Notes from today's visit, for whoever takes on the design.

The customer is a start-up that fits surveillance systems to patrol boats. It needs an electro-optical tracking turret: a ball of sensors that turns and tilts on deck and follows a boat or an aircraft. Each comes on a stand for the workshop. Two boats are waiting for the first units; after that it wants 40 a year.

The sensors are chosen: a thermal camera, a daylight camera, a two-lens laser rangefinder and a gyro. They weigh 8.3 kg, bear 70 °C and are up to 229 mm long. Their front lenses are 99, 55, 61 and 21 mm across.

The turret must turn without end at 80°/s, and tilt at 60°/s from at least 15° below the horizon to 75° above. It should reach either speed in a quarter of a second and hold a target within 0.2 mrad. Spray must not spoil the view up to 45°.

The ship's pedestal has a 229 mm bore, twelve M8 holes on a 268 mm circle and a 6 mm heading dowel on that circle. There is room for 620 mm above its face, 250 mm below it and a swept circle of 520 mm. The workshop floor has six M10 anchors on a 524 mm circle. Turret and stand must pass a 650 mm hatch together and weigh at most 90 kg.

The ship's console gives 28 V DC, 400 W, through MIL-DTL-38999 connectors. Its stop button must halt and hold both movements while the cameras stay live. The deck brings salt, ice, 1.5 g sideways and −40 to 60 °C; they ask for IP67.

Aim for €30,000 a set without sensors, and €15,000 of tooling in all.

We have turning, milling, grinding, sheet metal, welding and painting in house. Suppliers cover sand, investment and die casting, forging, extrusion, plastics, rubber, gears and circuit boards.

The designer's answer:

**A ball round a 229 mm camera**

The thermal camera sets the scale. Its 104 mm barrel has to share the front with three other lenses, so it sits off centre, at 60 mm right and 52 mm down. Its rear corner then lies 171 mm from the ball's centre. A ball of 385 mm with a 6 mm skin has an inside radius of 186.5 mm, which leaves about 16 mm for plugs and moving gas. I cut the ball's sides flat at 126 mm to keep the head narrow.

One arm or two? With sensors the ball comes to about 28 kg. At 1.5 g sideways plus its own weight the load is 28 × 9.81 × 1.8 = 494 N. A single arm would carry that about 160 mm off the ball's centre: 79 N m. On a bearing pair with rows 12 mm apart that is 6.6 kN a row. To stay as stiff, one arm would need a much bigger joint, and it puts its own mass off the azimuth axis. Two arms take about 250 N each, on pairs of 50 × 72 × 12 bearings; a push along the tilt axis, 28 × 9.81 × 1.5 = 412 N, falls on the left pair alone, since the right one slides. I choose a yoke.

The elevation axis lies 367 mm above the mounting face, so the ball's top is at 559.5 mm. The side caps are crowned in the middle and stepped at the rim, which holds the swept circle to 457 mm.

**Holding 0.2 mrad**

A gearbox with one arc minute of backlash already loses 0.29 mrad. Both axes are therefore driven directly by frameless torque motors, each with a 21-bit ring encoder (3 µrad a step) on its own shaft.

In azimuth about 57 kg turns, at a radius of gyration near 0.13 m: 0.96 kg m². Reaching 80°/s in 0.25 s takes 5.6 rad/s², or 5.4 N m. The motor gives 13 N m rated and 30 N m peak; the rest is for seal drag and ice. In elevation, 28 kg at 0.12 m is 0.40 kg m² and needs 1.7 N m, against 5 N m rated and 12 N m peak. The azimuth motor makes 13 / 3.5 = 3.7 N m per ampere, so its back-EMF at full speed is about 5 V of the 28 V.

Each axis has a spring-applied brake, 20 N m in azimuth and 4 N m in elevation. The coils hang on the drive supply, which has its own pins. The stop button cuts that supply, both brakes close, and the sensor supply stays on. From full azimuth speed, 0.94 J against 20 N m is a turn of 2.7° once the brake has closed.

**The azimuth spindle**

Two 70 × 110 × 20 angular-contact bearings sit below the motor and one of 100 × 125 × 13 at the top of the neck, 133.5 mm from the pair's middle. At 1.5 g sideways the head pushes with 839 N, about 275 mm above the mounting face. The upper bearing then sees 839 × 345 / 133.5 = 2.2 kN. Four nested wave washers preload it with 800 N and let it float as parts grow with heat.

Three bearings on one shaft need lining up. The lower seat has 0.1 mm of radial play in the housing. The upper bearing centres the spindle, the seat's screws are tightened, and two dowels are potted with epoxy.

Endless turning rules out a cable wrap. A capsule slip ring of 48 circuits lies inside the hollow motor shaft. Its rotor floats on two pins in silicone bushes and plugs into the cable trunk above, so it can be changed from below with the head in place.

**Water, ice and a joint that never stops**

A rubber seal alone would face spray and ice. I put a labyrinth in front of it: a rib standing in a groove of the output drum, then a gutter with six 5 mm drains, 1 mm below the seal's face. The drum's lip is a drip edge with a land only 0.5 mm wide. Ice under it, taken at 0.3 MPa in shear, needs 2π × 125² × 0.5 × 0.3 = 15 N m, half the motor's peak.

The rest is one closed room, purged with dry nitrogen, with O-rings, cord seals or gaskets at the joints. A valve opens above 0.3 bar.

The windows are flat and square to the line of sight, so they lie in wells, and wells hold water. Two drain by 6 mm holes into the gaps beside the yoke, the smallest by a slot into its neighbour, and the largest spills over its low rim. The clear openings are 103, 67, 69 and 23 mm.

**What €15,000 of tooling allows**

The yoke would start as a block of 394 × 328 × 186 mm, 65 kg of aluminium, if it were milled from solid. Dies for five such pieces don't fit the tooling sum at 40 a year. So the azimuth housing, yoke, centre frame and both shells are sand castings in A356, machined where they mate. Sand asks for draft (1.2°) and walls of about 6 mm, and cores make the yoke hollow, which also gives the cables their way up the arms.

Most other round pieces are turned from bar: 6061 for covers, drum and mounts, 42CrMo4 for the azimuth bearing seats, 420 stainless for the spindle's two main shafts, the trunnions and the elevation seats. The shafts and trunnions are hardened. The stand is two laser-cut S235 rings and six sawn 25 × 25 × 3 angles, welded. Motors, bearings, encoders, brakes, seals, connectors and panes are bought.

**Cables, assembly, service**

Three connectors and an earth stud sit in the bottom cover. Both drives, one above the other, and the controller stand on its inside and come out with it. Leads pass the slip ring and a blind-mate plug that a guide dowel leads home as the head is lowered. In the head they run inside the yoke; the ball's leads pass the hollow left trunnion.

The spindle is built first and the housing is joined to it. Then come the upper bearing, seals, drum, slip ring, canister and cover. The unit is bolted to the stand and the yoke set on. The centre frame is held between the arms while trunnions and bearings go in, left side first; the right seat is screwed down last, where its bearings have put it. Sensors are shimmed parallel on a bench outside the ball and go in as one unit.

**Against the brief**

- Endless turning and tilt: met, −20° to +85° where −15° to +75° is asked.
- 80°/s, 60°/s and the quarter second: enough torque by calculation; to be tested with cold seals.
- 0.2 mrad: to be tested.
- View in spray: I estimate at most 7% of an opening wet up to 45°; to be tested. At 60° the small window may lose 15%, and near the zenith up to 6 mm of water stays on the largest.
- Sensors and interfaces: met; on its axis every lens sees past its ring, the 228 mm canister passes the 229 mm bore, and bolts, dowel, floor anchors and MIL-DTL-38999 connectors match. The wide ends of the zooms are to be tested.
- Room: met, with 559.5 of 620 mm above the face, 217 of 250 mm below it to the tip of the earth stud, and a swept circle of 457 mm within 520 mm. Whether the ship's plugs and their cables fit the 56 mm left under the connectors is to be tested.
- Hatch: met, 554 mm through 650 mm.
- Mass: met on estimate. The budget is 72 kg and adding up the pieces comes nearer 80 kg, of 90 kg allowed; the first unit must be weighed.
- Power: met at rated load, with (7 + 6) A × 28 V = 364 W. If both drives peaked together it would briefly be 588 W, more than the console gives. The controller must therefore hold the drive supply to 8 A, (8 + 6) A × 28 V = 392 W; the model below still allows 15 A, so this limit has to be set before the first run on the ship's console. With 0.9 A in the brake coils, that leaves both motors their rated torque, but not both peaks at once, nor the azimuth motor's full 8 A peak alone: it gets 7.1 A, or 7.1 × 3.7 = 26 N m, still above the 15 N m that ice may take.
- Stop and hold: provided for by the brakes and the separate supplies; to be tested on the first unit.
- 1.5 g sideways: the upper preload is chosen for 2 g by estimate; to be tested. Downward there is less in hand: 1,360 N rests on the lower pair, whose preload lifts at 1,700 N.
- IP67, salt, ice and −40 °C: to be tested. The 420 steel resists salt only moderately, so the seals are packed with grease on the weather side. Ice may also lock the tilt: in the 3 mm gaps beside the ball, 300 mm² of it at 130 mm takes 300 × 0.3 × 0.13 = 12 N m, the motor's whole peak. Wider gaps or heating there must be worked out before release.
- 60 °C: missed at full sensor load. The ball makes 69 W over about 0.44 m²; at 10 W/m²K the skin stands 16 K over still air and the sensors 10 K over that. That allows about 44 °C in the shade. Even with the 25 W laser idle the sensors would stand 26 × 44 / 69 = 17 K over the air, so 60 °C in still air needs sensors of an 85 °C grade, and at full load slightly more. The chosen ones bear 70 °C, so I ask the customer: can they be had in a 90 °C grade, or may the laser, and then the thermal camera, rest whenever the sensors near 70 °C, in the shade from about 44 °C? Both at rest leave 26 × 14 / 69 = 5 K over the air; full sun is to be tested. The model below doesn't have the answer yet, and isn't released without it.
- Cost and tooling: not costed. Sand castings, bar turning and bought motors serve it, but the patterns and core boxes have yet to be priced against €15,000, and a set without sensors against €30,000.

The potted dowels are my other trade-off: they let the housing's two bores stray a little from one line, but the lower seat has to be lined up again whenever it comes off.

design.py (build123d, millimetres) builds the pieces and their assembly, and ends with product, the parts list, where each made piece names the folder of its shop programs. Its other words: bodies: what moves as one, the first standing still; joins: how the copies of a body hold; joints: a tree, each at 0 in the pose drawn; cables: drawn only; order: each copy with the way it comes from, and how far; show: about six seconds of the product at work; yearly: how many are made in a year; spec: the ratings, loads, sizes and flows of such a product; drives: what moves each axis; tools: tool points with their payload; tolerances: datums, sizes and fits that matter, by piece. Part 1 of 4:

FILE: design.py
"""Shipborne electro-optical tracking turret on its workshop stand: two direct-drive axes and a ball with four windows."""

import functools
import math
from dataclasses import dataclass, replace

from build123d import *


# ---------------------------------------------------------------- Pose and axes
MOUNT_Z = 313  # mounting face above the floor
AXIS_Z = 680  # elevation axis above the floor
STAND_TURN = -24
ELEVATION = 4
EL_MIN, EL_MAX, OVERRUN = -20, 85, 3

# ---------------------------------------------------------------- Shop sizes
FIT, COVER_FIT = 0.02, 0.05  # off the radius of a spigot that centres a joint, and of one that only closes a cover or finds its screws
CENTRING_PLAY = 0.1  # off the spigots of the lower bearing seat and the motor side seat: each is centred by its own axis's bearings before its screws are tightened
CLAMP_GAP = 1.2  # under a flange that must bear on a bearing ring; a matched pair may be 0.5 narrower than its name, and the two depths may stray by 0.4
RING_ROOM = 0.6  # at either end of a bearing ring that its spring holds
SHIM = 1  # of the shims that are ground to suit
PRESS = 0.045  # on the radius of a steel sleeve in aluminium: it is still tight at 60 C
FLOAT = 0.005  # off the radius of a journal that slides in its bearing (held to h5, it is the bearing maker's g5), and of a register that lines up bearings
BREAK = 0.5  # chamfer of turned edges, and of the cut edges that a hand meets
ROOT = 0.5  # radius in the corners of hardened shafts
LEAD_R, LEAD_Z = 0.7, 1.5  # lead-in of a bore that takes a seal
CORD, GROOVE_W, GROOVE_DEEP = 2, 2.65, 1.5  # O-rings and their grooves
SEAL_GROOVE_W = 2.5  # a milled groove for the same cord
GASKET, GASKET_SET = 1.5, 1.2  # gaskets of the panes, free and squeezed
THIN_CORD, REBATE_W, REBATE_DEEP = 1.5, 2, 1.15  # O-rings under the window retainers and the fittings, and their rebates
DRAFT, CAST_FILLET = 1.2, 4
PITCH = {2.5: 0.45, 3: 0.5, 4: 0.7, 5: 0.8, 6: 1, 8: 1.25, 20: 1.5}
CLEARANCE = {2.5: 2.9, 3: 3.4, 4: 4.5, 5: 5.5, 6: 6.6, 8: 9}
COUNTERBORE = {2.5: 5.5, 3: 6.2, 4: 8, 5: 9.5, 6: 11, 8: 15}
HEAD = {2.5: 4.5, 3: 5.5, 4: 7, 5: 8.5, 6: 10, 8: 13}  # ISO 4762
KEY = {2.5: 2, 3: 2.5, 4: 3, 5: 4, 6: 5, 8: 6}
SUNK_HEAD = 2.24  # ISO 10642, times the thread

# ---------------------------------------------------------------- Stand
FOOT_R, FOOT_BORE_R, FOOT_T = 277, 246, 8
FOOT_HOLE, FOOT_HOLE_R = 11, 262
TOP_RING_T, TOP_RING_BORE_R, TOP_RING_HOLE = 6, 114.5, 10
STRUTS, STRUT_LEG, STRUT_T, STRUT_LEAN, STRUT_FOOT_R = 6, 25, 3, 23, 273
STRUT_RISE = MOUNT_Z - TOP_RING_T - FOOT_T
STRUT_LENGTH = STRUT_RISE / math.cos(math.radians(STRUT_LEAN))
BOLTS, BOLT_R, BOLT_START, BOLT, BOLT_LENGTH = 12, 134, 15, 8, 35
WASHER_T, NUT_H, NUT_COLLAR = 1.6, 6.8, 9.2

# ---------------------------------------------------------------- Azimuth unit: radii, and levels from the mounting face
FLANGE_R, FLANGE_T, FLANGE_FILLET = 150, 14, 12
NECK_R, NECK_TOP = 88, 77
BEAD_R, BEAD = 94, (42, 48, 55, 67)
NECK_SCREW, NECK_SCREW_LENGTH, NECK_SCREW_AT = 4, 6, -45  # the set screw under the drum; it locks the dowel of the labyrinth ring
SKIRT_R, SKIRT_BORE_R, SKIRT_BOTTOM, SKIRT_TOP = 93.5, 85.5, -50, 7
NECK_BORE_R, NECK_RIB_R, NECK_RIB_Z = 72, 64, 45
CAN_R, CAN_BORE_R, CAN_BOTTOM = 98, 95, -161
CAN_FLANGE_R, CAN_PILOT, CAN_TUBE_R = 114, 12, 94.5
BAND_R, BAND_TOP, BAND_SLOPE = 104, -147, 8
COVER_BOTTOM, COVER_FLOOR, COVER_TOP, COVER_ROOM_R = -167, -158, -153, 89
COVER_RELIEF = 3.5  # chamfer inside the cover's rim, under the corners of the lower drive board
LOWER_BEARING = (70, 110, 20)  # 7014
UPPER_BEARING = (100, 125, 13)  # 71820
OIL_SEAL = (100, 120, 12)  # in the sizes of DIN 3760
PAIR_TOP = -50
PAIR_BOTTOM = PAIR_TOP - 2 * LOWER_BEARING[2]
JOURNAL_R, PAIR_R = LOWER_BEARING[0] / 2, LOWER_BEARING[1] / 2
INNER_SHOULDER_R, OUTER_SHOULDER_R = 40.5, 51
LOWER_SEAT_R, LOWER_SEAT_TOP, LOWER_SEAT_FLANGE, LOWER_SEAT_BOTTOM = 68, -46, -58, -97
AZ_STATOR_R, AZ_GAP_R, AZ_ROTOR_BORE_R, AZ_PILOT_R = 85, 61.5, 42, 70
AZ_STATOR_Z, AZ_STATOR_H, AZ_ROTOR_Z, AZ_ROTOR_H = -34, 36, -31, 30
SHAFT_BORE_R, SHAFT_BOTTOM, SHAFT_JOINT, SHAFT_FLANGE_R, SHAFT_FLANGE_Z = 23, -86, 7, 53, -39
MAIN_R, MAIN_RELIEF_R, MAIN_BORE_R, MAIN_WEB, MAIN_TOP = UPPER_BEARING[0] / 2, 47, 38, 15, 99
MAIN_JOURNAL_R = MAIN_R - FLOAT
UPPER_SEAT_R, UPPER_SEAT_Z, UPPER_BEARING_Z, UPPER_LIP_R = 68, 51, 57, 59
UPPER_SEAT_TOP = UPPER_BEARING_Z + UPPER_BEARING[2]
SPRING_BORE_R, SPRING_W, SPRING_T, SPRING_H, SPRING_WAVES, SPRING_FORCE, SPRINGS = 50.75, 4, 0.75, 3, 5, 200, 4
COLLAR_R, COLLAR_TOP = 54, UPPER_BEARING_Z - SPRING_H - (SPRINGS - 1) * SPRING_T
OIL_SEAL_Z = 78
OIL_SEAL_TOP = OIL_SEAL_Z + OIL_SEAL[2]
# The drum's lip is a drip edge over a ledge that falls outward. The gap is too wide to hold water, and ice under the edge's land of 0.5 takes 15 N m to shear.
LABYRINTH_Z, LABYRINTH_GAP, LEDGE_FALL = 84, 3.5, 2
RIB_R, RIB_W, RIB_TOP, RIB_ROOM, RIB_HEADROOM, DRUM_LIP, DRIP_BEVEL = 118, 4, 99, 2, 3, 2, 1
GUTTER_Z, DRAINS, DRAIN_D, DRAIN_R = OIL_SEAL_TOP - 1, 6, 5, 110  # the floor inside the rib lies under the oil seal's face, and drains at any heel
DRUM_R, DRUM_BOTTOM, DRUM_TOP, PLATE_TOP = 126, 96, 124, 132
LABYRINTH_TOP = DRUM_BOTTOM - LABYRINTH_GAP
DRUM_FLOOR, DRUM_ROOM_R, CABLE_BORE_R = 108, 116, 25
DRUM_COLLAR_R, DRUM_COLLAR_Z = 57, 92.5  # it pilots and seals the drum on the main shaft
DRUM_SEAL_R, DRUM_SEAL_TOP = 115, 112.5  # the sealed bore lies under the screws, and is narrower so that their holes don't nick the O-ring
PLATE_SPIGOT_Z, PLATE_ROOM_R, YOKE_PILOT_R, YOKE_PILOT_H = DRUM_FLOOR + 0.5, 104, 30, 8
FOOT_SEAL = (184, 122, 30)  # round the yoke's screws: length, width, corner
DRUM_SCREW_Z = 116.5
ENCODER_R, ENCODER_BORE_R, ENCODER_SCREW_R = 52, 35, 44
ENCODER_STATOR_H, ENCODER_ROTOR_H, ENCODER_GAP = 8, 6, 1
ENCODER_FLANGE_R = 49
STUB_FACE, STUB_TOP = -99, SHAFT_BOTTOM - CLAMP_GAP
MOUNT_FLOOR = STUB_FACE - ENCODER_ROTOR_H - ENCODER_GAP - ENCODER_STATOR_H
MOUNT_BOTTOM, MOUNT_BORE_R, MOUNT_PILOT_R = MOUNT_FLOOR - 6, 55, 58
SLIP_R, SLIP_FLANGE_R, SLIP_FLANGE_T, SLIP_CAP_R, SLIP_CAP_H = 22, 32, 4, 18, 9
SLIP_TOP, SLIP_ROTOR_TOP, SLIP_SHAFT_TOP, SLIP_CORE_R, SLIP_BORE_R = -21, -14, 19, 9, 7
# The slip ring's rotor floats: two pins drive it, and slide in soft bushes. They also lead its plug into the trunk's socket, so that it is changed from below with the head on.
SLIP_GAP, SLIP_FLOOR_T, DRIVE_PIN, DRIVE_PIN_H, DRIVE_PIN_X, DRIVE_PIN_Y = 3, 4, 3, 9, 14, -6
BUSH_D, BUSH_FLANGE_D, BUSH_FLANGE_T, BUSH_GRIP = 7, 9, 1, 0.1
SLIP_FLOOR = SLIP_ROTOR_TOP + SLIP_GAP
TRUNK_SOCKET, TRUNK_NOSE, TRUNK_SOCKET_Z, TRUNK_SOCKET_H, TRUNK_EARS = (18, 33), (13, 28), SLIP_FLOOR + SLIP_FLOOR_T, 14, (34, 6)
TRUNK_SLOT = (16, 31, 3)  # for the rotor's plug: width, length, corner
LEAD_HOLE, AZ_LEAD_R, AZ_LEAD_AT, ENCODER_LEAD_AT = 10, 77, 30, 160
ENCODER_SOCKET_AT, ENCODER_SOCKET_Z, WIRE_SOCKET = 255, 4.5, (7, 3)  # encoders, limit switches and the elevation brake each have this small keyed socket
# Both brakes are applied by springs and lie in the dry room. Each has a disc that slides on a square, so that it puts no load on the bearings.
BRAKE_PLATE, BRAKE_DISC_T, BRAKE_GAP, BRAKE_RIM, SQUARE_PLAY = 2.5, 4, 0.15, 1.5, 0.05
AZ_BRAKE_Z = AZ_STATOR_Z + AZ_STATOR_H
AZ_BRAKE_R, AZ_BRAKE_BORE_R, AZ_BRAKE_H, AZ_BRAKE_FOOT_R, AZ_BRAKE_FOOT_T, AZ_BRAKE_PILOT_H = 70, 51, 28, 84.5, 4, 1.5
AZ_DISC_Z, AZ_SQUARE, AZ_SQUARE_TOP = 8, 89, 17
LEAD_SLOT_W, LEAD_SLOT_R = 5, 78  # in the stator's rim, for the brake's lead
RECEPTACLES = {"Power receptacle": (-46, -54), "Signal receptacle": (56, -46), "Video receptacle": (-68, -14)}
RECEPTACLE_CUTOUT, RECEPTACLE_PITCH, RECEPTACLE_SQUARE, RECEPTACLE_T = 23, 24.6, 31, 2.5  # MIL-DTL-38999/20, shell 15
RECEPTACLE_OUT, RECEPTACLE_IN = 26, 12
FLANGE_GASKET, FLANGE_GASKET_SET = 0.8, 0.65  # under each receptacle, free and squeezed
RECEPTACLE_FACE = COVER_BOTTOM - FLANGE_GASKET_SET
EARTH_AT, EARTH_LENGTH = (18, -70), 50
EARTH_IN, LUG_T, LUG_BARREL, LUG_REACH = 21, 0.8, 3.6, {4: 13, 8: 16}  # the stud's thread goes right through the cover; ring lugs by their screws
EARTH_LUG_TURNS = (165, 90)  # toward the power receptacle and toward the base socket
HEADING_HOLE, HEADING_HOLE_DEEP = 6, 8  # for the dowel of the ship's pedestal
ENGAGE, SHELL_WALL, PLUG_PLAY, PLUG_CORNER = 5, 2, 0.2, 4  # of all rectangular connectors
BASE_SOCKET, BASE_PLUG, BASE_NOSE, BASE_PLUG_X, BASE_SOCKET_H, BASE_PLUG_H = (64, 12), (64, 20), (44, 8), 26, 12, 11  # between the boards
HEAD_PLUG, HEAD_PLUG_Z, HEAD_PLUG_H, EARS, EAR_T = (20, 44), 117, 16, (12, 74), 2.5  # it mates as the head is set on the drum
BOARD_W, BOARD_D, BOARD_T, BOARD_CORNER, BOARD_HOLE = 96, 58, 1.6, 4, 3.2
BOARD_POSTS = [(x, y) for x in (-42, 42) for y in (-24, 24)]
BOARD_PEG, BOARD_PEGS = 3, [(43.3, -7.5), (43.3, 12)]  # for the pegs of the two Micro-Fit 3.0 plugs
BRAKE_INLET, BRAKE_INLET_H = (32.5, 24), 9  # an upright plug on the controller
BRAKE_PLUGS, LIMIT_PLUG_Y = {"AZ": 14.5, "EL": 4.3}, -8  # along the controller's short edge
BOARD_Y, SPACERS = 50, {"Board spacer": 5, "Stack spacer": 13, "Controller spacer": 18}  # all three boards stand on the bottom cover

# ---------------------------------------------------------------- Yoke and ball: X along the elevation axis, Y up, Z ahead
BALL_R, BALL_SIDE, BALL_SEAM, WALL = 192.5, 126, 96, 6
SADDLE_R, CHEEK_X = 199, 129
SADDLE_FALL = 1.5  # behind its middle the saddle runs straight aft and falls by this angle, so that it holds no water
YOKE_X, YOKE_Z, YOKE_FOOT_X, YOKE_KNEE, YOKE_EDGE = 177, 68, 112, -195, 3
YOKE_BOTTOM = MOUNT_Z + PLATE_TOP - AXIS_Z
YOKE_FLOOR, YOKE_FRONT_WALL, CHEEK_ROOM_R = 14, 13, 120
BARREL_R, BARREL_END, BARREL_BLEND = 93, 197, 20
BARREL_ROOM_R, BARREL_MOUTH_R, BARREL_MOUTH_DEEP = 80, 83, 10
BOSS_R, BOSS_X, BOSS_BORE_R = 73, 146, 50
CAP_RIM, CAP_STEP_R, CAP_STEP, CAP_SHOULDER, CAP_CROWN = 200, 83, 207, 213, 222
CAP_ROOM_R, CAP_FLOOR_R, CAP_FLOOR, CAP_SPIGOT = 77, 52, 215, 189
HATCH_Y, HATCH_W, HATCH_H, HATCH_T, HATCH_CORNER = -211.5, 102, 41, 4, 4
HATCH_GAP, HATCH_SEAL_OFFSET = 0.5, 3.5
OPENING_Y, OPENING_W, OPENING_H, OPENING_CORNER = -209, 76, 20, 6
FITTING_X, FITTING_Y, FITTING_D, FITTING_T, FITTING_SPOT, FITTING_BORE = 93, -199, 42, 3, 1.5, 16
FITTING_O_RING, DESICCATOR_O_RING = 19, 23  # bores of the O-rings under their flanges
RIM_R, RIM_X, SHELL_RIM_X, RIM_T, RIM_CORNER = 144, 114, 116, 13, 12
SEAL_OFFSET = 5
SHELL_SCREW_R, SHELL_SCREW_STEP, SHELL_SCREWS_A_ROW = 157, 16.7, 7
SIDE_WALL, SIDE_BOSS_R, SIDE_BOSS_X = 7, 52, 112
LEDGE_X, LEDGE_Y, LEDGE_T, PAD_H = 56, 116, 12, 3
BENCH_R, BENCH_X, BENCH_Z, BENCH_T, BENCH_POCKET, BENCH_POCKET_CORNER = 141, 110, 48, 14, 9, 8
BENCH_POCKETS = [(-34, 96, 32, 34), (48, 14, 96, 22), (-66, -94, 34, 26), (-84, 22, 34, 24)]  # x, y, width, height
REAR_BOSS_D, REAR_SPOT_D, REAR_SPOT_Z, REAR_BOSS_Z = 42, 32, 189, 178
WINDOWS = {"Thermal": (60, -52, 122), "Receiver": (-55, -32, 88), "Daylight": (69, 71, 86), "Transmitter": (-26, 50, 42)}  # x, y, diameter
WELL_FLOOR, WELL_BACK, WELL_WALL = 120, 111, 7
WEB_POCKET_AT, WEB_POCKET_D = (14, 24), 38  # cores out the web between the wells
# The wells drain just ahead of their retainers when the sight looks up: two into the gaps beside the cheeks, the transmitter's into the receiver's. The thermal well spills over its low rim.
WELL_DRAINS, WELL_DRAIN_D, WELL_DRAIN_AT, WELL_DRAIN_DOWN, WELL_DRAIN_AFT = {"Receiver": -1, "Daylight": 1}, 6, 38, 5, 15  # side; bore; degrees from the well's bottom; falls
WELL_SLOT_D, WELL_SLOT_W, WELL_SLOT_REACH, DRAIN_WALL = 38, 3, 12.5, 5
WEDGE_AT, WEDGE_D = (114, 48), 16  # fills the nook between the daylight well, its drain's rib and the side, where sand would not stand
PANE_T, PANE_ROOM, RETAINER_LIP = 6, 0.5, 1.6
RETAINER_GAP, RETAINER_SCREW_IN, RETAINER_POCKET_IN, APERTURE_IN = 0.1, 4.2, 6.5, 9.5  # from the wall of the well
RETAINER_H = PANE_T + 2 * GASKET_SET + RETAINER_LIP
RETAINER_FACE = WELL_FLOOR + RETAINER_H
SENSOR_BORES = {"Thermal": 80, "Receiver": 66, "Daylight": 60, "Transmitter": 26}
LENS_FRONT = 107
THERMAL_LENS_D, THERMAL_BACK, DAYLIGHT_SIZE, DAYLIGHT_BACK, RANGEFINDER_BACK = 104, -122, 66, -106, -106
GYRO_AT, GYRO_SIZE, GYRO_H, FAN_AT, FAN_SIZE, FAN_H, FAN_BORE = (-78, 66), 42, 36, (-5, -93), 40, 30, 32
# At full load the ball makes 69 W. Gap pads lead it into the bench and the frame, and two fans drive the gas round past the shells: that keeps the sensors about 10 K over the skin.
STIR_AT, STIR_H, GAP_PAD_T, GAP_PAD_ROOM, GAP_PAD_OVER = (10, 93), 20, 1.2, 0.5, 4
RANGEFINDER_R, RANGEFINDER_LOBE = 44, 46
PANE_LEAD_AT, PANE_LEAD_HOLE = (-41, FAN_AT[1]), 10  # the panes' lead and its plug pass the bench here
SENSOR_SHIM_D, SOCKET_D, SOCKET_DEEP = 9, 9, 4
WEIGHT_D, WEIGHT_Z, WEIGHT_BOSS_D, WEIGHT_SCREW = 57, 137, 24, 8
# The weights are faced to balance each ball. They lie on the left, against the motor and the cameras, so that the head is balanced in azimuth too.
WEIGHT_STACKS = {"Upper weight": ((82, 50), 32, 3, 0), "Lower weight": ((68, -68), 28, 1, 8)}  # place on the rear shell, thickness, count, counterbore

# ---------------------------------------------------------------- Elevation joints: radii, and levels from the ball's centre outward
EL_BEARING = (50, 72, 12)  # 71910
LIP_SEAL = (56, 72, 10)  # in the sizes of DIN 3760
EL_JOURNAL_R, EL_PAIR_R, EL_INNER_R, EL_OUTER_R = EL_BEARING[0] / 2, EL_BEARING[1] / 2, 28.5, 33
TRUNNION_R = EL_JOURNAL_R - FLOAT  # it floats on the motor side, and the stop hub clamps it on the other
TRUNNION_PILOT_R, TRUNNION_PILOT_H, TRUNNION_BORE_R, TRUNNION_FLANGE_R = 20, 5, 15, 49
TRUNNION_FLANGE, TRUNNION_SHOULDER, TRUNNION_END, TRUNNION_SEAL_R = 134, 147, 182, 28
LINER_BORE, LINER_Z, LINER_LENGTH = 26, 114, 80
EL_SEAL_Z, EL_PAIR_Z, EL_SEAT_FACE, MOTOR_SIDE_R, ENCODER_SIDE_R = 136, 148, 174, 73, 78
SEAT_FLANGE_T, SEAT_SHELF_T, SEAT_WAIST_R = 7, 8, 56  # the motor side's seat is waisted; the other is solid, as a counterweight
EL_PAIR_END = EL_PAIR_Z + 2 * EL_BEARING[2]
CLAMP_R, CLAMP_FACE, CLAMP_SCREW_R, CLAMP_SHIM_HOLE = 52, 179, 45, 5.5
NOTCH_W, NOTCH_R, NOTCH_CORNER = 42, 55, 6
ARM_SOCKET, ARM_PLUG, ARM_NOSE, ARM_EARS, ARM_SOCKET_Y, ARM_SOCKET_H, ARM_PLUG_H = (22, 14), (20, 12), (16, 8), (37, 8), -65, 14, 10  # one pair under each cap, in the seat's notch
EL_STATOR_R, EL_GAP_R, EL_ROTOR_BORE_R = 70, 53, 42
EL_STATOR_Z, EL_STATOR_H, EL_ROTOR_Z, EL_ROTOR_H = 180, 24, 182, 20
EL_STATOR_TOP, EL_ROTOR_TOP = EL_STATOR_Z + EL_STATOR_H, EL_ROTOR_Z + EL_ROTOR_H
HUB_FLANGE_T, HUB_WEB, HUB_GAP = 5, 190, 1.5
ROTOR_FLANGE_R, ROTOR_FLANGE_T, CUP_R, CUP_FLOOR, CUP_BORE_R = 51, 3, 39, 188, 6  # the rotor's hub is a cup round the brake
EL_BRAKE_R, EL_BRAKE_BORE_R, EL_BRAKE_Z, EL_BRAKE_TOP, EL_SQUARE, EL_SQUARE_CORNER, EL_SQUARE_TOP = 38, 15, 189, 209, 20, 3, 198
BRAKE_SOCKET, BRAKE_SOCKET_Y = (10, 10, 4.5), -31  # on the brake's back
BRIDGE_R, BRIDGE_LIP, BRIDGE_ROOM_R, BRIDGE_STEP, BRIDGE_TOP, BRIDGE_BORE_R = 73, 2.5, 52, 208, 212, 15  # it carries the brake from the motor's stator
BRIDGE_SLOT_W, BRIDGE_SLOT_R, BRIDGE_SLOT_CORNER = 14, 23, 6
STOP_FLANGE = CLAMP_FACE + ENCODER_STATOR_H + ENCODER_GAP + ENCODER_ROTOR_H
STOP_R, VANE_R, VANE_ROOT = 61, 73, 6
SWITCH_R = 60
POST_R, POST_NECK_R, POST_SHOULDER, BUFFER_R, BUFFER_H, BUFFER_BORE, POST_WASHER = 6.5, 4.5, 192, 7, 8, 8.5, 1
SWITCH_OFF, SWITCH_SIZE, SWITCH_NOSE = 18, (11, 18, 17), (9, 4.5, 5)
# The stop hub's vane covers both switches through the whole range. Half the overrun past either end it uncovers a switch; then it meets a buffer.
EL_SWING = (EL_MAX - EL_MIN) / 2
VANE_AT = 90 - (EL_MIN + EL_MAX) / 2  # upright in the middle of the range
VANE_HALF = EL_SWING + OVERRUN / 2 + SWITCH_OFF
POST_OFF = VANE_HALF + EL_SWING + OVERRUN + math.degrees(math.asin(BUFFER_R / STOP_R))

# ---------------------------------------------------------------- Frames
UPRIGHT = (Align.CENTER, Align.CENTER, Align.MIN)
FLIP = Rot(180, 0, 0)
BASE = Pos(0, 0, MOUNT_Z) * Rot(0, 0, STAND_TURN)
TABLE = Pos(0, 0, MOUNT_Z)
YOKE = Pos(0, 0, AXIS_Z) * Rot(90, 0, 0)
BALL = YOKE * Rot(-ELEVATION, 0, 0)
RIGHT, LEFT, REAR = Rot(0, 90, 0), Rot(0, -90, 0), Rot(0, 180, 0)
SIDES, ENDS = (RIGHT, LEFT), (Pos(), REAR)
TABLE_IN_YOKE = YOKE.inverse() * TABLE


def polar(radius, degrees):
    return radius * math.cos(math.radians(degrees)), radius * math.sin(math.radians(degrees))


def circle_of(radius, count, start=0, centre=(0, 0)):
    return [(centre[0] + x, centre[1] + y) for x, y in (polar(radius, start + 360 * k / count) for k in range(count))]


def square_of(pitch, centre=(0, 0)):
    return circle_of(pitch / math.sqrt(2), 4, 45, centre)


def above(z, points):
    """Places on a face at z that looks up."""
    return [Pos(x, y, z) for x, y in points]


def below(z, points):
    """Places on a face at z that looks down."""
    return [Pos(x, y, z) * FLIP for x, y in points]


def leg(hypotenuse, other):
    return math.sqrt(hypotenuse**2 - other**2)


@dataclass(frozen=True)
class Holes:
    """Like holes. Each place lies on the face, with Z out of the metal."""

    places: list
    d: float
    depth: float
    kind: str = "drill"  # drill, tap, ream or flat
    through: bool = True
    counterbore: tuple = None  # diameter, depth
    countersink: float = 0
    rise: float = 0  # how far the metal may stand above the place

    @property
    def drill_d(self):
        return round({"tap": self.d - PITCH.get(self.d, 0), "ream": self.d - 0.2}.get(self.kind, self.d), 1 if self.d > 3 else 2)

    @property
    def drill_depth(self):
        return self.depth + (0 if self.through else {"tap": 1.6 * PITCH.get(self.d, 0), "ream": 1}.get(self.kind, 0))

    def seen_from(self, *frames):
        return replace(self, places=[frame * place for frame in frames for place in self.places])

    @property
    def to_shoulder(self):
        """The same blind holes, reamed as deep as they are drilled."""
        return replace(self, kind="drill", depth=self.drill_depth)

    @property
    def from_behind(self):
        """The same plain through holes, made from their other end."""
        return replace(self, places=[place * Pos(0, 0, -self.depth) * FLIP for place in self.places])


@dataclass(frozen=True)
class Screws:
    """A set of screws. Each place lies on the joint face, with Z toward the head."""

    name: str
    size: float
    length: float
    places: list
    grip: float  # from the joint face to the underside of the head; to the top of a countersunk one
    sunk: float = 0
    wall: float = 0  # thickness of the tapped piece, where it is tapped through
    standard: str = "ISO4762"
    rise: float = 0
    gap: float = 0

    @property
    def clear(self):
        top = self.grip + self.sunk
        return Holes([place * Pos(0, 0, top) for place in self.places], CLEARANCE[self.size], top, rise=self.rise,
                     counterbore=(COUNTERBORE[self.size], self.sunk) if self.sunk and self.standard == "ISO4762" else None,
                     countersink=round(SUNK_HEAD * self.size + 2 * self.sunk, 1) if self.standard == "ISO10642" else 0)

    @property
    def tapped(self):
        depth = math.ceil(2 * (self.length - self.grip - self.gap + 1.6 * PITCH[self.size])) / 2
        return Holes([place * Pos(0, 0, -self.gap) for place in self.places], self.size, self.wall or depth, "tap", bool(self.wall))

    def fitted(self, *frames):
        screw = (make_countersunk_screw if self.standard == "ISO10642" else make_cap_screw)(self.size, self.length)
        return [frame * place * Pos(0, 0, self.grip) * screw for frame in frames for place in self.places]


@dataclass(frozen=True)
class Dowels:
    """ISO 2338 pins, set with retaining compound in a blind hole under each place, and sliding in the piece above it."""

    name: str
    d: float
    length: float
    places: list
    proud: float

    @property
    def tight(self):
        return Holes(self.places, self.d, self.length - self.proud, "ream", False)

    @property
    def loose(self):
        return Holes([place * FLIP for place in self.places], self.d + 0.1, self.proud + 1, "ream", False)

    def through(self, thickness, play=0.1):
        """The sliding holes, made right through the piece from its far face."""
        return Holes([place * Pos(0, 0, thickness) for place in self.places], self.d + play, thickness, "ream")

    def fitted(self, *frames):
        return [frame * place * Pos(0, 0, self.proud - self.length) * make_dowel(self.d, self.length) for frame in frames for place in self.places]


# ---------------------------------------------------------------- Fastenings of the azimuth unit but for the drum's, the neck's and the flange's
LOWER_SEAT_SCREW_R, MOTOR_SEAT_SCREW_R, SHAFT_SCREW_R, STUB_SCREW_R, LABYRINTH_SCREW_R, DRUM_SCREW_R, MOUNT_SCREW_R, COVER_SCREW_R, CAN_SCREW_R = 89.5, 62, 31, 29, 79, 44, 63, 99.7, 109
AZ_STATOR_SCREW_R = 79
BOLT_POINTS = circle_of(BOLT_R, BOLTS, BOLT_START)
FOOT_POINTS = circle_of(FOOT_HOLE_R, STRUTS, BOLT_START - 90)
LOWER_SEAT_SCREWS = Screws("Lower seat screw", 4, 16, below(SKIRT_BOTTOM, circle_of(LOWER_SEAT_SCREW_R, 12, 15)), SKIRT_BOTTOM - LOWER_SEAT_FLANGE)
# These two stand free in the seat's holes, and are potted there with epoxy once the bearings have centred the seat and its screws are tight.
LOWER_SEAT_DOWELS = Dowels("Lower seat dowel", 4, 16, below(SKIRT_BOTTOM, [polar(LOWER_SEAT_SCREW_R, a) for a in (0, 150)]), LOWER_SEAT_SCREWS.grip)
POTTING_HOLE = 4.4
MOTOR_SEAT_SCREWS = Screws("Motor seat screw", 5, 16, above(LOWER_SEAT_TOP, circle_of(MOTOR_SEAT_SCREW_R, 6)), 8.5, sunk=5.5)
MOTOR_SEAT_DOWEL = Dowels("Motor seat dowel", 4, 12, above(LOWER_SEAT_TOP, [(0, MOTOR_SEAT_SCREW_R)]), 6)
AZ_STATOR_SCREWS = Screws("Azimuth stator screw", 4, 40, above(AZ_STATOR_Z, circle_of(AZ_STATOR_SCREW_R, 8)), AZ_STATOR_H - 4.5, sunk=4.5, wall=AZ_STATOR_Z - LOWER_SEAT_TOP)
AZ_ROTOR_SCREWS = Screws("Azimuth rotor screw", 4, 35, above(AZ_ROTOR_Z, circle_of(48, 8)), AZ_ROTOR_H - 2, sunk=2, wall=AZ_ROTOR_Z - SHAFT_FLANGE_Z)
AZ_BRAKE_SCREWS = Screws("Azimuth brake screw", 4, 12, above(AZ_BRAKE_Z, circle_of(AZ_STATOR_SCREW_R, 4, 67.5)), AZ_BRAKE_FOOT_T - 0.2, sunk=0.2, standard="ISO10642")
SHAFT_SCREWS = Screws("Shaft screw", 5, 20, above(SHAFT_JOINT, circle_of(SHAFT_SCREW_R, 8)), SLIP_SHAFT_TOP - SHAFT_JOINT)
SHAFT_DOWEL = Dowels("Shaft dowel", 4, 12, above(SHAFT_JOINT, [polar(SHAFT_SCREW_R, 22.5)]), 6)
STUB_SCREWS = Screws("Stub screw", 4, 16, below(STUB_TOP, circle_of(STUB_SCREW_R, 6)), 10, sunk=STUB_TOP - STUB_FACE + 3 - 10, gap=SHAFT_BOTTOM - STUB_TOP)
STUB_DOWEL = Dowels("Stub dowel", 4, 12, below(SHAFT_BOTTOM, [polar(STUB_SCREW_R, 30)]), 6)
LABYRINTH_SCREWS = Screws("Labyrinth screw", 5, 20, above(NECK_TOP, circle_of(LABYRINTH_SCREW_R, 8, 22.5)), GUTTER_Z - NECK_TOP, standard="ISO10642")
LABYRINTH_DOWEL = Dowels("Labyrinth dowel", 4, 20, above(NECK_TOP, [polar(LABYRINTH_SCREW_R, NECK_SCREW_AT)]), LABYRINTH_SCREWS.grip)
NECK_SCREW_TAP = Holes([Rot(0, 0, NECK_SCREW_AT) * Pos(NECK_R, 0, (NECK_TOP + LABYRINTH_Z) / 2) * RIGHT], NECK_SCREW, NECK_R - LABYRINTH_SCREW_R, "tap")
DRUM_SCREWS = Screws("Output screw with thread lock", 6, 16, above(MAIN_TOP, circle_of(DRUM_SCREW_R, 8, 22.5)), DRUM_FLOOR - MAIN_TOP)
DRUM_DOWEL = Dowels("Output dowel", 4, 12, above(MAIN_TOP, [(0, DRUM_SCREW_R)]), 6)
GUIDE_DOWEL = Dowels("Guide dowel", 6, 28, above(DRUM_FLOOR, [(-62, 0)]), 22)  # the head goes on one way only, and finds that way before its plug mates
HEAD_EARTH_SCREW = Screws("Head earth screw", 4, 8, above(DRUM_FLOOR, [(-34, 0)]), LUG_T, wall=DRUM_FLOOR - MAIN_TOP)
EAR_POINTS = circle_of(EARS[1] / 2 - 4, 2, 90)
HEAD_SOCKET_SCREWS = Screws("Head socket screw", 3, 8, above(DRUM_FLOOR, EAR_POINTS), EAR_T, wall=DRUM_FLOOR - MAIN_TOP)
HEAD_PLUG_SCREWS = Screws("Head plug screw", 3, 8, below(DRUM_TOP, EAR_POINTS), EAR_T, wall=PLATE_TOP - DRUM_TOP)
PLATE_SCREWS = Screws("Drum screw", 5, 16, [Rot(0, 0, 30 * k + 5) * Pos(DRUM_ROOM_R, 0, DRUM_SCREW_Z) * RIGHT for k in range(12)],
                      DRUM_R - DRUM_ROOM_R - 0.3, sunk=0.3, standard="ISO10642")
YOKE_SCREWS = Screws("Yoke screw", 8, 20, below(PLATE_TOP, [polar(80, side + a) for side in (0, 180) for a in (-39, -13, 13, 39)]), PLATE_TOP - DRUM_TOP, wall=YOKE_FLOOR)
YOKE_DOWEL = Dowels("Yoke dowel", 6, 12, below(PLATE_TOP, [(100, 45)]), 4)
MOUNT_SCREWS = Screws("Encoder mount screw", 4, 25, below(LOWER_SEAT_BOTTOM, circle_of(MOUNT_SCREW_R, 4, 45)), LOWER_SEAT_BOTTOM - MOUNT_BOTTOM - 4.5, sunk=4.5)
MOUNT_DOWEL = Dowels("Encoder mount dowel", 4, 12, below(LOWER_SEAT_BOTTOM, [(MOUNT_SCREW_R, 0)]), 6)
SLIP_SCREWS = Screws("Slip ring screw", 3, 10, below(MOUNT_BOTTOM, circle_of(27.5, 4, 45)), SLIP_FLANGE_T, wall=MOUNT_FLOOR - MOUNT_BOTTOM)
DRIVE_PINS = [(side * DRIVE_PIN_X, DRIVE_PIN_Y) for side in (-1, 1)]
TRUNK_SOCKET_SCREWS = Screws("Trunk socket screw", 3, 6, above(TRUNK_SOCKET_Z, [(x, -y) for x, y in DRIVE_PINS]), EAR_T, wall=SLIP_FLOOR_T)
CAN_SCREWS = Screws("Canister screw", 5, 14, below(0, circle_of(CAN_SCREW_R, 8, 22.5)), TOP_RING_T)
COVER_SCREWS = Screws("Bottom cover screw", 4, 12, below(CAN_BOTTOM, circle_of(COVER_SCREW_R, 8, 22.5)), CAN_BOTTOM - COVER_BOTTOM)
RECEPTACLE_SCREWS = Screws("Receptacle screw", 3, 8, below(RECEPTACLE_FACE, [p for at in RECEPTACLES.values() for p in square_of(RECEPTACLE_PITCH, at)]), RECEPTACLE_T, gap=FLANGE_GASKET_SET)
BASE_CONNECTOR = Pos(BASE_PLUG_X, 0, COVER_FLOOR + BASE_SOCKET_H)
BASE_SOCKET_SCREWS = Screws("Base socket screw", 3, 10, above(COVER_FLOOR, circle_of(27, 2, centre=(BASE_PLUG_X, 0))), 5.5, sunk=BASE_SOCKET_H - 5.5)
EARTH_LUGS = [Pos(*EARTH_AT, COVER_FLOOR + k * LUG_T) * Rot(0, 0, turn) for k, turn in enumerate(EARTH_LUG_TURNS)]
AZ_BOARD = Pos(0, BOARD_Y, COVER_FLOOR + SPACERS["Board spacer"])
EL_BOARD = AZ_BOARD * Pos(0, 0, BOARD_T + SPACERS["Stack spacer"])
CONTROL_BOARD = Pos(0, -BOARD_Y, COVER_FLOOR + SPACERS["Controller spacer"]) * Rot(0, 0, 180)
DRIVE_SCREWS = Screws("Drive board screw", 3, 25, above(COVER_FLOOR, [(x, BOARD_Y + y) for x, y in BOARD_POSTS]), EL_BOARD.position.Z + BOARD_T - COVER_FLOOR)
CONTROL_SCREWS = Screws("Controller screw", 3, 25, above(COVER_FLOOR, [(x, y - BOARD_Y) for x, y in BOARD_POSTS]), SPACERS["Controller spacer"] + BOARD_T)
STATOR_RING_SCREWS = Screws("Encoder stator screw", 3, 8, above(0, circle_of(ENCODER_SCREW_R, 3, 90)), 4, sunk=ENCODER_STATOR_H - 4, wall=CLAMP_FACE - EL_SEAT_FACE - SHIM)
ROTOR_RING_SCREWS = Screws("Encoder rotor screw", 3, 8, above(0, circle_of(ENCODER_SCREW_R, 3, 90)), 3, sunk=ENCODER_ROTOR_H - 3, wall=5)
AZ_STATOR_RING, AZ_ROTOR_RING = Pos(0, 0, MOUNT_FLOOR) * Rot(0, 0, ENCODER_LEAD_AT - ENCODER_SOCKET_AT), Pos(0, 0, STUB_FACE) * REAR
EL_STATOR_RING, EL_ROTOR_RING = Pos(0, 0, CLAMP_FACE), Pos(0, 0, STOP_FLANGE) * REAR
ENCODER_SOCKET = Rot(0, 0, ENCODER_SOCKET_AT + 90) * Pos(0, -ENCODER_R, ENCODER_SOCKET_Z) * Rot(90, 0, 0)

# ---------------------------------------------------------------- Fastenings of the yoke but for the caps', the hatch's and the fittings'
SEAT_SCREWS = Screws("Elevation seat screw", 5, 16, above(BOSS_X, [polar(STOP_R, a) for a in (0, 45, 135, 180, 235, 305)]), SEAT_FLANGE_T, sunk=EL_SEAT_FACE - BOSS_X - SEAT_FLANGE_T)
CLAMP_SCREWS = Screws("Clamp ring screw", 4, 12, above(EL_SEAT_FACE, circle_of(CLAMP_SCREW_R, 6)), CLAMP_FACE - EL_SEAT_FACE - 0.2, sunk=0.2, standard="ISO10642")
TRUNNION_SCREWS = Screws("Trunnion screw", 5, 10, above(BALL_SIDE, circle_of(40, 8, 22.5)), 3, sunk=TRUNNION_FLANGE - BALL_SIDE - 3)
TRUNNION_DOWEL = Dowels("Trunnion dowel", 4, 10, below(BALL_SIDE, [(40, 0)]), 5)
HUB_SCREWS = Screws("Hub screw", 4, 16, above(TRUNNION_END, circle_of(20, 6)), HUB_WEB - TRUNNION_END)
CUP_SCREWS = replace(HUB_SCREWS, name="Rotor hub screw", length=12, grip=CUP_FLOOR - TRUNNION_END - 0.2, sunk=0.2, standard="ISO10642")
HUB_DOWEL = Dowels("Hub dowel", 4, 12, above(TRUNNION_END, [polar(20, 30)]), 5)
ARM_SOCKET_SCREWS = Screws("Arm socket screw", 3, 8, above(BOSS_X, circle_of(15, 2, centre=(0, ARM_SOCKET_Y))), EAR_T)
ARM_CONNECTOR = Pos(0, ARM_SOCKET_Y, BOSS_X + ARM_SOCKET_H)
EL_STATOR_SCREW_R = 63
EL_STATOR_SCREWS = Screws("Elevation stator screw", 4, 25, above(EL_STATOR_Z, [polar(EL_STATOR_SCREW_R, a) for a in (30, 90, 150, 210, 330)]), EL_STATOR_H - 6, sunk=6, wall=SEAT_SHELF_T)
EL_ROTOR_SCREWS = Screws("Elevation rotor screw", 3, 8, above(EL_ROTOR_TOP, circle_of(46, 8)), ROTOR_FLANGE_T - 0.2, sunk=0.2, standard="ISO10642")
BRIDGE_SCREWS = Screws("Brake bridge screw", 4, 12, above(EL_STATOR_TOP, [polar(EL_STATOR_SCREW_R, a) for a in (60, 120, 240, 300)]), BRIDGE_STEP - EL_STATOR_TOP - 0.2, sunk=0.2, standard="ISO10642")
EL_BRAKE_SCREWS = Screws("Elevation brake screw", 3, 8, above(EL_BRAKE_TOP, circle_of(31, 3, 90)), BRIDGE_TOP - EL_BRAKE_TOP - 0.2, sunk=0.2, standard="ISO10642")
EL_BRAKE_SOCKET = Pos(0, BRAKE_SOCKET_Y - BRAKE_SOCKET[1] / 2, EL_BRAKE_TOP + BRAKE_SOCKET[2] / 2) * Rot(90, 0, 0)
POST_SCREWS = Screws("Stop post screw", 5, 35, above(EL_SEAT_FACE, [polar(STOP_R, 90 + way * POST_OFF) for way in (-1, 1)]), POST_SHOULDER + BUFFER_H + POST_WASHER - EL_SEAT_FACE)
SWITCH_PLACES = [Rot(0, 0, 90 + way * SWITCH_OFF) * Pos(SWITCH_R, 0, EL_SEAT_FACE) * Rot(0, 0, 90 + way * 90) for way in (-1, 1)]
SWITCH_SOCKET = Pos(0, -SWITCH_SIZE[1] / 2 - SWITCH_NOSE[1], 10) * Rot(90, 0, 0)
SWITCH_SCREWS = Screws("Limit switch screw", 2.5, 12, above(0, [(0, -5.5), (0, 5.5)]), 7, sunk=SWITCH_SIZE[2] - 7)
CAP_SCREW_R = 88
CAP_SCREWS = Screws("Cap screw", 3, 10, above(BARREL_END, circle_of(CAP_SCREW_R, 8)), 3.5, sunk=3.5, rise=2)
HATCH_SCREWS = Screws("Hatch screw", 3, 8, above(YOKE_Z - HATCH_T, [(x, HATCH_Y + y) for x in (-45, 45) for y in (-14.5, 14.5)]), HATCH_T, standard="ISO10642")
FITTING_PLACES = above(YOKE_Z - FITTING_SPOT, [(-FITTING_X, FITTING_Y), (FITTING_X, FITTING_Y)])
FITTING_SCREWS = Screws("Fitting screw", 4, 8, above(0, circle_of(15.5, 4)), FITTING_T)

# ---------------------------------------------------------------- Fastenings of the ball but for the front shell's
SHELL_ANGLES = [row + SHELL_SCREW_STEP * (k - SHELL_SCREWS_A_ROW // 2) for row in (90, 270) for k in range(SHELL_SCREWS_A_ROW)]
SHELL_SCREWS = Screws("Shell screw", 4, 12, above(BALL_SEAM, [polar(SHELL_SCREW_R, a) for a in SHELL_ANGLES]), 5, sunk=10, rise=7)
SHELL_DOWELS = Dowels("Shell dowel", 4, 12, above(BALL_SEAM, [polar(SHELL_SCREW_R, 90 + SHELL_SCREW_STEP / 2), polar(SHELL_SCREW_R, 270 - SHELL_SCREW_STEP / 2)]), 4)
BENCH_SCREWS = Screws("Bench screw", 6, 25, above(BENCH_Z, [(x, y) for x in (-40, 40) for y in (-127, 127)]), BENCH_T, wall=LEDGE_T + PAD_H)
BENCH_DOWELS = Dowels("Bench dowel", 5, 14, above(BENCH_Z, [(14, 127), (14, -127)]), 6)
BENCH_FRONT = BENCH_Z + BENCH_T
THERMAL_FACE, REAR_FACE = BENCH_FRONT + SHIM, BENCH_Z - SHIM  # each sensor stands on four shims
THERMAL_SCREWS = Screws("Thermal camera screw", 4, 25, below(BENCH_FRONT, square_of(66, WINDOWS["Thermal"][:2])), BENCH_T, gap=SHIM)
DAYLIGHT_SCREWS = Screws("Daylight camera screw", 4, 25, above(BENCH_Z, square_of(52, WINDOWS["Daylight"][:2])), BENCH_T, gap=SHIM)
RANGEFINDER_SCREWS = Screws("Rangefinder screw", 4, 25, above(BENCH_Z, circle_of(39, 3, 70, WINDOWS["Receiver"][:2]) + [(-20, 67)]), BENCH_T, gap=SHIM)
SENSOR_SCREWS = (THERMAL_SCREWS, DAYLIGHT_SCREWS, RANGEFINDER_SCREWS)
SENSOR_DOWELS = Dowels("Sensor dowel", 4, 12, above(BENCH_FRONT, [(14, -52)]) + below(BENCH_Z, [(39.5, 88), (-16.5, -25)]), 6)
GYRO_SCREWS = Screws("Gyro screw", 3, 12, below(BENCH_Z, square_of(34, GYRO_AT)), 6, sunk=GYRO_H - 6)
FAN_SCREWS = Screws("Fan screw", 3, 12, below(BENCH_Z, square_of(32, FAN_AT)), 6, sunk=FAN_H - 6)
STIR_SCREWS = replace(FAN_SCREWS, name="Circulating fan screw", places=below(BENCH_Z, square_of(32, STIR_AT)), sunk=STIR_H - FAN_SCREWS.grip)
RETAINER_SCREWS = {name: Screws(f"{name} retainer screw", 2.5, 12, below(0, circle_of(d / 2 - RETAINER_SCREW_IN, 6 if d > 50 else 3, 30)), 7, sunk=WELL_FLOOR - WELL_BACK - 7)
                   for name, (x, y, d) in WINDOWS.items()}
WELLS = {name: Pos(x, y, WELL_FLOOR) for name, (x, y, d) in WINDOWS.items()}
WEIGHT_SCREWS = {name: Screws(f"{name} screw", WEIGHT_SCREW, 5 * round((count * t - sunk) / 5 + 3), below(WEIGHT_Z, [at]), count * t - sunk, sunk=sunk)
                 for name, (at, t, count, sunk) in WEIGHT_STACKS.items()}
SOCKETS = {  # the mouth of each keyed socket in the ball; those of the sensors face the rear shell
    "Laser rangefinder": {"feed": Pos(-38, -14, RANGEFINDER_BACK) * FLIP},
    "Daylight camera": {name: Pos(x, 56, DAYLIGHT_BACK) * FLIP for name, x in (("feed", 56), ("video", 80))},
    "Thermal camera": {name: Pos(x, -38, THERMAL_BACK) * FLIP for name, x in (("feed", 48), ("video", 72))},
    "Circulating fan": {"feed": Pos(STIR_AT[0] - FAN_SIZE / 2 - 5, STIR_AT[1], BENCH_Z - STIR_H / 2) * LEFT},
    "Gyro": {"feed": Pos(*GYRO_AT, BENCH_Z - GYRO_H - 5) * FLIP},
    "Fan heater": {name: Pos(FAN_AT[0] - FAN_SIZE / 2 - 5, FAN_AT[1], z) * LEFT for name, z in (("feed", 25), ("panes", 39))}}

# ---------------------------------------------------------------- Half sections of the turned pieces: (radius, level), or (radius, level, R) at the end of an arc
HOUSING = [
    (SKIRT_BORE_R, SKIRT_BOTTOM), (SKIRT_R, SKIRT_BOTTOM), (SKIRT_R, -CAN_PILOT - 3), (CAN_BORE_R - COVER_FIT, -CAN_PILOT), (CAN_BORE_R - COVER_FIT, 0), (FLANGE_R, 0),
    (FLANGE_R, FLANGE_T), (NECK_R + FLANGE_FILLET, FLANGE_T), (NECK_R, FLANGE_T + FLANGE_FILLET, FLANGE_FILLET),
    (NECK_R, BEAD[0]), (BEAD_R, BEAD[1] + 1), (BEAD_R, BEAD[2]), (NECK_R, BEAD[3]), (NECK_R, NECK_TOP),
    (UPPER_SEAT_R + LEAD_R, NECK_TOP), (UPPER_SEAT_R, NECK_TOP - LEAD_Z), (UPPER_SEAT_R, UPPER_SEAT_Z), (NECK_RIB_R, UPPER_SEAT_Z), (NECK_RIB_R, NECK_RIB_Z),
    (NECK_BORE_R, NECK_RIB_Z), (NECK_BORE_R, SKIRT_TOP + FLANGE_T), (SKIRT_BORE_R, SKIRT_TOP)]

LOWER_SEAT = [
    (OUTER_SHOULDER_R, LOWER_SEAT_BOTTOM + 2.5), (MOUNT_PILOT_R, LOWER_SEAT_BOTTOM + 2.5), (MOUNT_PILOT_R, LOWER_SEAT_BOTTOM), (LOWER_SEAT_R, LOWER_SEAT_BOTTOM),
    (LOWER_SEAT_R, LOWER_SEAT_FLANGE), (SKIRT_R, LOWER_SEAT_FLANGE), (SKIRT_R, SKIRT_BOTTOM), (SKIRT_BORE_R - CENTRING_PLAY, SKIRT_BOTTOM), (SKIRT_BORE_R - CENTRING_PLAY, LOWER_SEAT_TOP),
    (PAIR_R, LOWER_SEAT_TOP), (PAIR_R, PAIR_BOTTOM), (OUTER_SHOULDER_R, PAIR_BOTTOM)]
MOTOR_SEAT = [
    (OUTER_SHOULDER_R, PAIR_TOP), (PAIR_R - FIT, PAIR_TOP), (PAIR_R - FIT, LOWER_SEAT_TOP + CLAMP_GAP), (AZ_STATOR_R - 1, LOWER_SEAT_TOP + CLAMP_GAP), (AZ_STATOR_R - 1, AZ_STATOR_Z),
    (AZ_PILOT_R - FIT, AZ_STATOR_Z), (AZ_PILOT_R - FIT, AZ_STATOR_Z + 2), (PAIR_R, AZ_STATOR_Z + 2), (PAIR_R, SHAFT_FLANGE_Z - 2), (OUTER_SHOULDER_R, SHAFT_FLANGE_Z - 2)]
MOTOR_SHAFT = [
    (SHAFT_BORE_R, SHAFT_BOTTOM), (JOURNAL_R, SHAFT_BOTTOM), (JOURNAL_R, PAIR_TOP), (INNER_SHOULDER_R, PAIR_TOP), (INNER_SHOULDER_R, SHAFT_FLANGE_Z),
    (SHAFT_FLANGE_R, SHAFT_FLANGE_Z), (SHAFT_FLANGE_R, AZ_ROTOR_Z), (AZ_ROTOR_BORE_R - FLOAT, AZ_ROTOR_Z), (AZ_ROTOR_BORE_R - FLOAT, SHAFT_JOINT), (SHAFT_BORE_R, SHAFT_JOINT)]
MAIN_SHAFT = [
    (SHAFT_BORE_R, SHAFT_JOINT), (AZ_ROTOR_BORE_R, SHAFT_JOINT), (AZ_ROTOR_BORE_R, SHAFT_JOINT - 3), (MAIN_RELIEF_R, SHAFT_JOINT - 3), (MAIN_RELIEF_R, COLLAR_TOP - 11),
    (COLLAR_R, COLLAR_TOP - 4), (COLLAR_R, COLLAR_TOP), (MAIN_JOURNAL_R, COLLAR_TOP), (MAIN_JOURNAL_R, MAIN_TOP - LEAD_Z), (MAIN_JOURNAL_R - LEAD_R, MAIN_TOP),
    (MAIN_BORE_R, MAIN_TOP), (MAIN_BORE_R, MAIN_WEB), (SHAFT_BORE_R, MAIN_WEB)]
STUB = [
    (SHAFT_BORE_R, STUB_FACE - 3), (ENCODER_BORE_R - FIT, STUB_FACE - 3), (ENCODER_BORE_R - FIT, STUB_FACE), (ENCODER_FLANGE_R, STUB_FACE), (ENCODER_FLANGE_R, STUB_FACE + 5),
    (INNER_SHOULDER_R, STUB_FACE + 5), (INNER_SHOULDER_R, PAIR_BOTTOM), (JOURNAL_R - FIT, PAIR_BOTTOM), (JOURNAL_R - FIT, STUB_TOP), (SHAFT_BORE_R, STUB_TOP)]
SLIP_SHAFT = [
    (SLIP_BORE_R, SLIP_FLOOR), (SLIP_R, SLIP_FLOOR), (SLIP_R, SHAFT_JOINT), (SHAFT_BORE_R - FIT, SHAFT_JOINT + 1), (SHAFT_BORE_R - FIT, MAIN_WEB), (MAIN_BORE_R - 1, MAIN_WEB),
    (MAIN_BORE_R - 1, SLIP_SHAFT_TOP), (SLIP_R - 3, SLIP_SHAFT_TOP), (SLIP_R - 3, SLIP_FLOOR + SLIP_FLOOR_T), (SLIP_BORE_R, SLIP_FLOOR + SLIP_FLOOR_T)]
UPPER_BORE_R = UPPER_BEARING[1] / 2 + 0.02  # it closes to the bearing's size as the seat is pressed in
UPPER_SEAT = [
    (UPPER_LIP_R, UPPER_SEAT_Z), (UPPER_SEAT_R + PRESS, UPPER_SEAT_Z), (UPPER_SEAT_R + PRESS, UPPER_SEAT_TOP - RING_ROOM), (UPPER_BORE_R, UPPER_SEAT_TOP - RING_ROOM),
    (UPPER_BORE_R, UPPER_BEARING_Z - RING_ROOM), (UPPER_LIP_R, UPPER_BEARING_Z - RING_ROOM)]
SEAL_SEAT = [
    (UPPER_LIP_R, UPPER_SEAT_TOP), (UPPER_SEAT_R - FIT, UPPER_SEAT_TOP), (UPPER_SEAT_R - FIT, NECK_TOP), (NECK_R, NECK_TOP), (NECK_R, LABYRINTH_Z),
    (UPPER_SEAT_R - FIT, LABYRINTH_Z), (UPPER_SEAT_R - FIT, OIL_SEAL_TOP), (OIL_SEAL[1] / 2 + LEAD_R, OIL_SEAL_TOP),
    (OIL_SEAL[1] / 2, OIL_SEAL_TOP - LEAD_Z), (OIL_SEAL[1] / 2, OIL_SEAL_Z), (MAIN_R + 4, OIL_SEAL_Z), (MAIN_R + 4, UPPER_SEAT_TOP + 3), (UPPER_LIP_R, UPPER_SEAT_TOP + 3)]
LABYRINTH = [
    (UPPER_SEAT_R, LABYRINTH_Z), (DRUM_R, LABYRINTH_Z), (DRUM_R, LABYRINTH_TOP), (RIB_R + RIB_W / 2, LABYRINTH_TOP + LEDGE_FALL), (RIB_R + RIB_W / 2, RIB_TOP),
    (RIB_R - RIB_W / 2, RIB_TOP), (RIB_R - RIB_W / 2, GUTTER_Z), (UPPER_SEAT_R, GUTTER_Z)]
DRUM = [
    (CABLE_BORE_R, MAIN_TOP), (MAIN_R + FIT, MAIN_TOP), (MAIN_R + FIT, DRUM_COLLAR_Z), (DRUM_COLLAR_R, DRUM_COLLAR_Z), (DRUM_COLLAR_R, DRUM_BOTTOM), (DRUM_R, DRUM_BOTTOM), (DRUM_R, DRUM_TOP),
    (DRUM_ROOM_R + LEAD_R, DRUM_TOP), (DRUM_ROOM_R, DRUM_TOP - 1), (DRUM_ROOM_R, DRUM_SEAL_TOP + LEAD_Z), (DRUM_SEAL_R, DRUM_SEAL_TOP), (DRUM_SEAL_R, DRUM_FLOOR), (CABLE_BORE_R, DRUM_FLOOR)]
DRUM_GROOVE = (RIB_R - RIB_W / 2 - RIB_ROOM, DRUM_R - DRUM_LIP, DRUM_BOTTOM, RIB_TOP + RIB_HEADROOM)
DRIP = [(DRUM_R - DRUM_LIP, DRUM_BOTTOM), (DRUM_R - DRUM_LIP + DRIP_BEVEL, DRUM_BOTTOM), (DRUM_R - DRUM_LIP, DRUM_BOTTOM + DRIP_BEVEL)]
YOKE_PLATE = [
    (CABLE_BORE_R, DRUM_TOP), (PLATE_ROOM_R, DRUM_TOP), (PLATE_ROOM_R, PLATE_SPIGOT_Z), (DRUM_SEAL_R - COVER_FIT, PLATE_SPIGOT_Z), (DRUM_SEAL_R - COVER_FIT, DRUM_SEAL_TOP + 1),
    (DRUM_ROOM_R - 2 * FIT, DRUM_SEAL_TOP + 2), (DRUM_ROOM_R - 2 * FIT, DRUM_TOP), (DRUM_R, DRUM_TOP),
    (DRUM_R, PLATE_TOP), (YOKE_PILOT_R - COVER_FIT, PLATE_TOP), (YOKE_PILOT_R - COVER_FIT, PLATE_TOP + YOKE_PILOT_H), (CABLE_BORE_R, PLATE_TOP + YOKE_PILOT_H)]
ENCODER_MOUNT = [
    (SLIP_R + FIT, MOUNT_BOTTOM), (LOWER_SEAT_R + 1, MOUNT_BOTTOM), (LOWER_SEAT_R + 1, LOWER_SEAT_BOTTOM), (MOUNT_PILOT_R - FIT, LOWER_SEAT_BOTTOM), (MOUNT_PILOT_R - FIT, LOWER_SEAT_BOTTOM + 2),
    (MOUNT_BORE_R, LOWER_SEAT_BOTTOM + 2), (MOUNT_BORE_R, MOUNT_FLOOR + 3), (ENCODER_R + FIT, MOUNT_FLOOR + 3), (ENCODER_R + FIT, MOUNT_FLOOR), (SLIP_R + FIT, MOUNT_FLOOR)]
CANISTER = [
    (CAN_BORE_R, CAN_BOTTOM + LEAD_Z), (CAN_BORE_R + LEAD_R, CAN_BOTTOM), (BAND_R, CAN_BOTTOM), (BAND_R, BAND_TOP), (CAN_R, BAND_TOP + BAND_SLOPE), (CAN_R, -TOP_RING_T),
    (CAN_FLANGE_R, -TOP_RING_T), (CAN_FLANGE_R, 0), (CAN_BORE_R + LEAD_R, 0), (CAN_BORE_R, -LEAD_Z), (CAN_BORE_R, -CAN_PILOT - 2), (CAN_TUBE_R, -CAN_PILOT - 4),
    (CAN_TUBE_R, COVER_TOP + 4), (CAN_BORE_R, COVER_TOP + 2)]
BOTTOM_COVER = [
    (0, COVER_BOTTOM), (BAND_R, COVER_BOTTOM), (BAND_R, CAN_BOTTOM), (CAN_BORE_R - COVER_FIT, CAN_BOTTOM), (CAN_BORE_R - COVER_FIT, COVER_TOP), (COVER_ROOM_R + COVER_RELIEF, COVER_TOP),
    (COVER_ROOM_R, COVER_TOP - COVER_RELIEF), (COVER_ROOM_R, COVER_FLOOR), (0, COVER_FLOOR)]
TRUNNION = [
    (TRUNNION_BORE_R, BALL_SIDE - TRUNNION_PILOT_H), (TRUNNION_PILOT_R - FLOAT, BALL_SIDE - TRUNNION_PILOT_H), (TRUNNION_PILOT_R - FLOAT, BALL_SIDE), (TRUNNION_FLANGE_R, BALL_SIDE),
    (TRUNNION_FLANGE_R, TRUNNION_FLANGE), (LIP_SEAL[0] / 2, TRUNNION_FLANGE), (LIP_SEAL[0] / 2, TRUNNION_SHOULDER - LEAD_Z), (LIP_SEAL[0] / 2 - LEAD_R, TRUNNION_SHOULDER),
    (TRUNNION_R, TRUNNION_SHOULDER), (TRUNNION_R, TRUNNION_END), (TRUNNION_BORE_R, TRUNNION_END)]
SEAT_BORES = [
    (EL_PAIR_R, EL_SEAT_FACE), (EL_PAIR_R, EL_PAIR_Z), (EL_OUTER_R, EL_PAIR_Z), (EL_OUTER_R, EL_SEAL_Z + LIP_SEAL[2]), (LIP_SEAL[1] / 2, EL_SEAL_Z + LIP_SEAL[2]), (LIP_SEAL[1] / 2, EL_SEAL_Z)]
ENCODER_SPIGOT_R, MOTOR_SPIGOT_R = BOSS_BORE_R - FLOAT, BOSS_BORE_R - CENTRING_PLAY
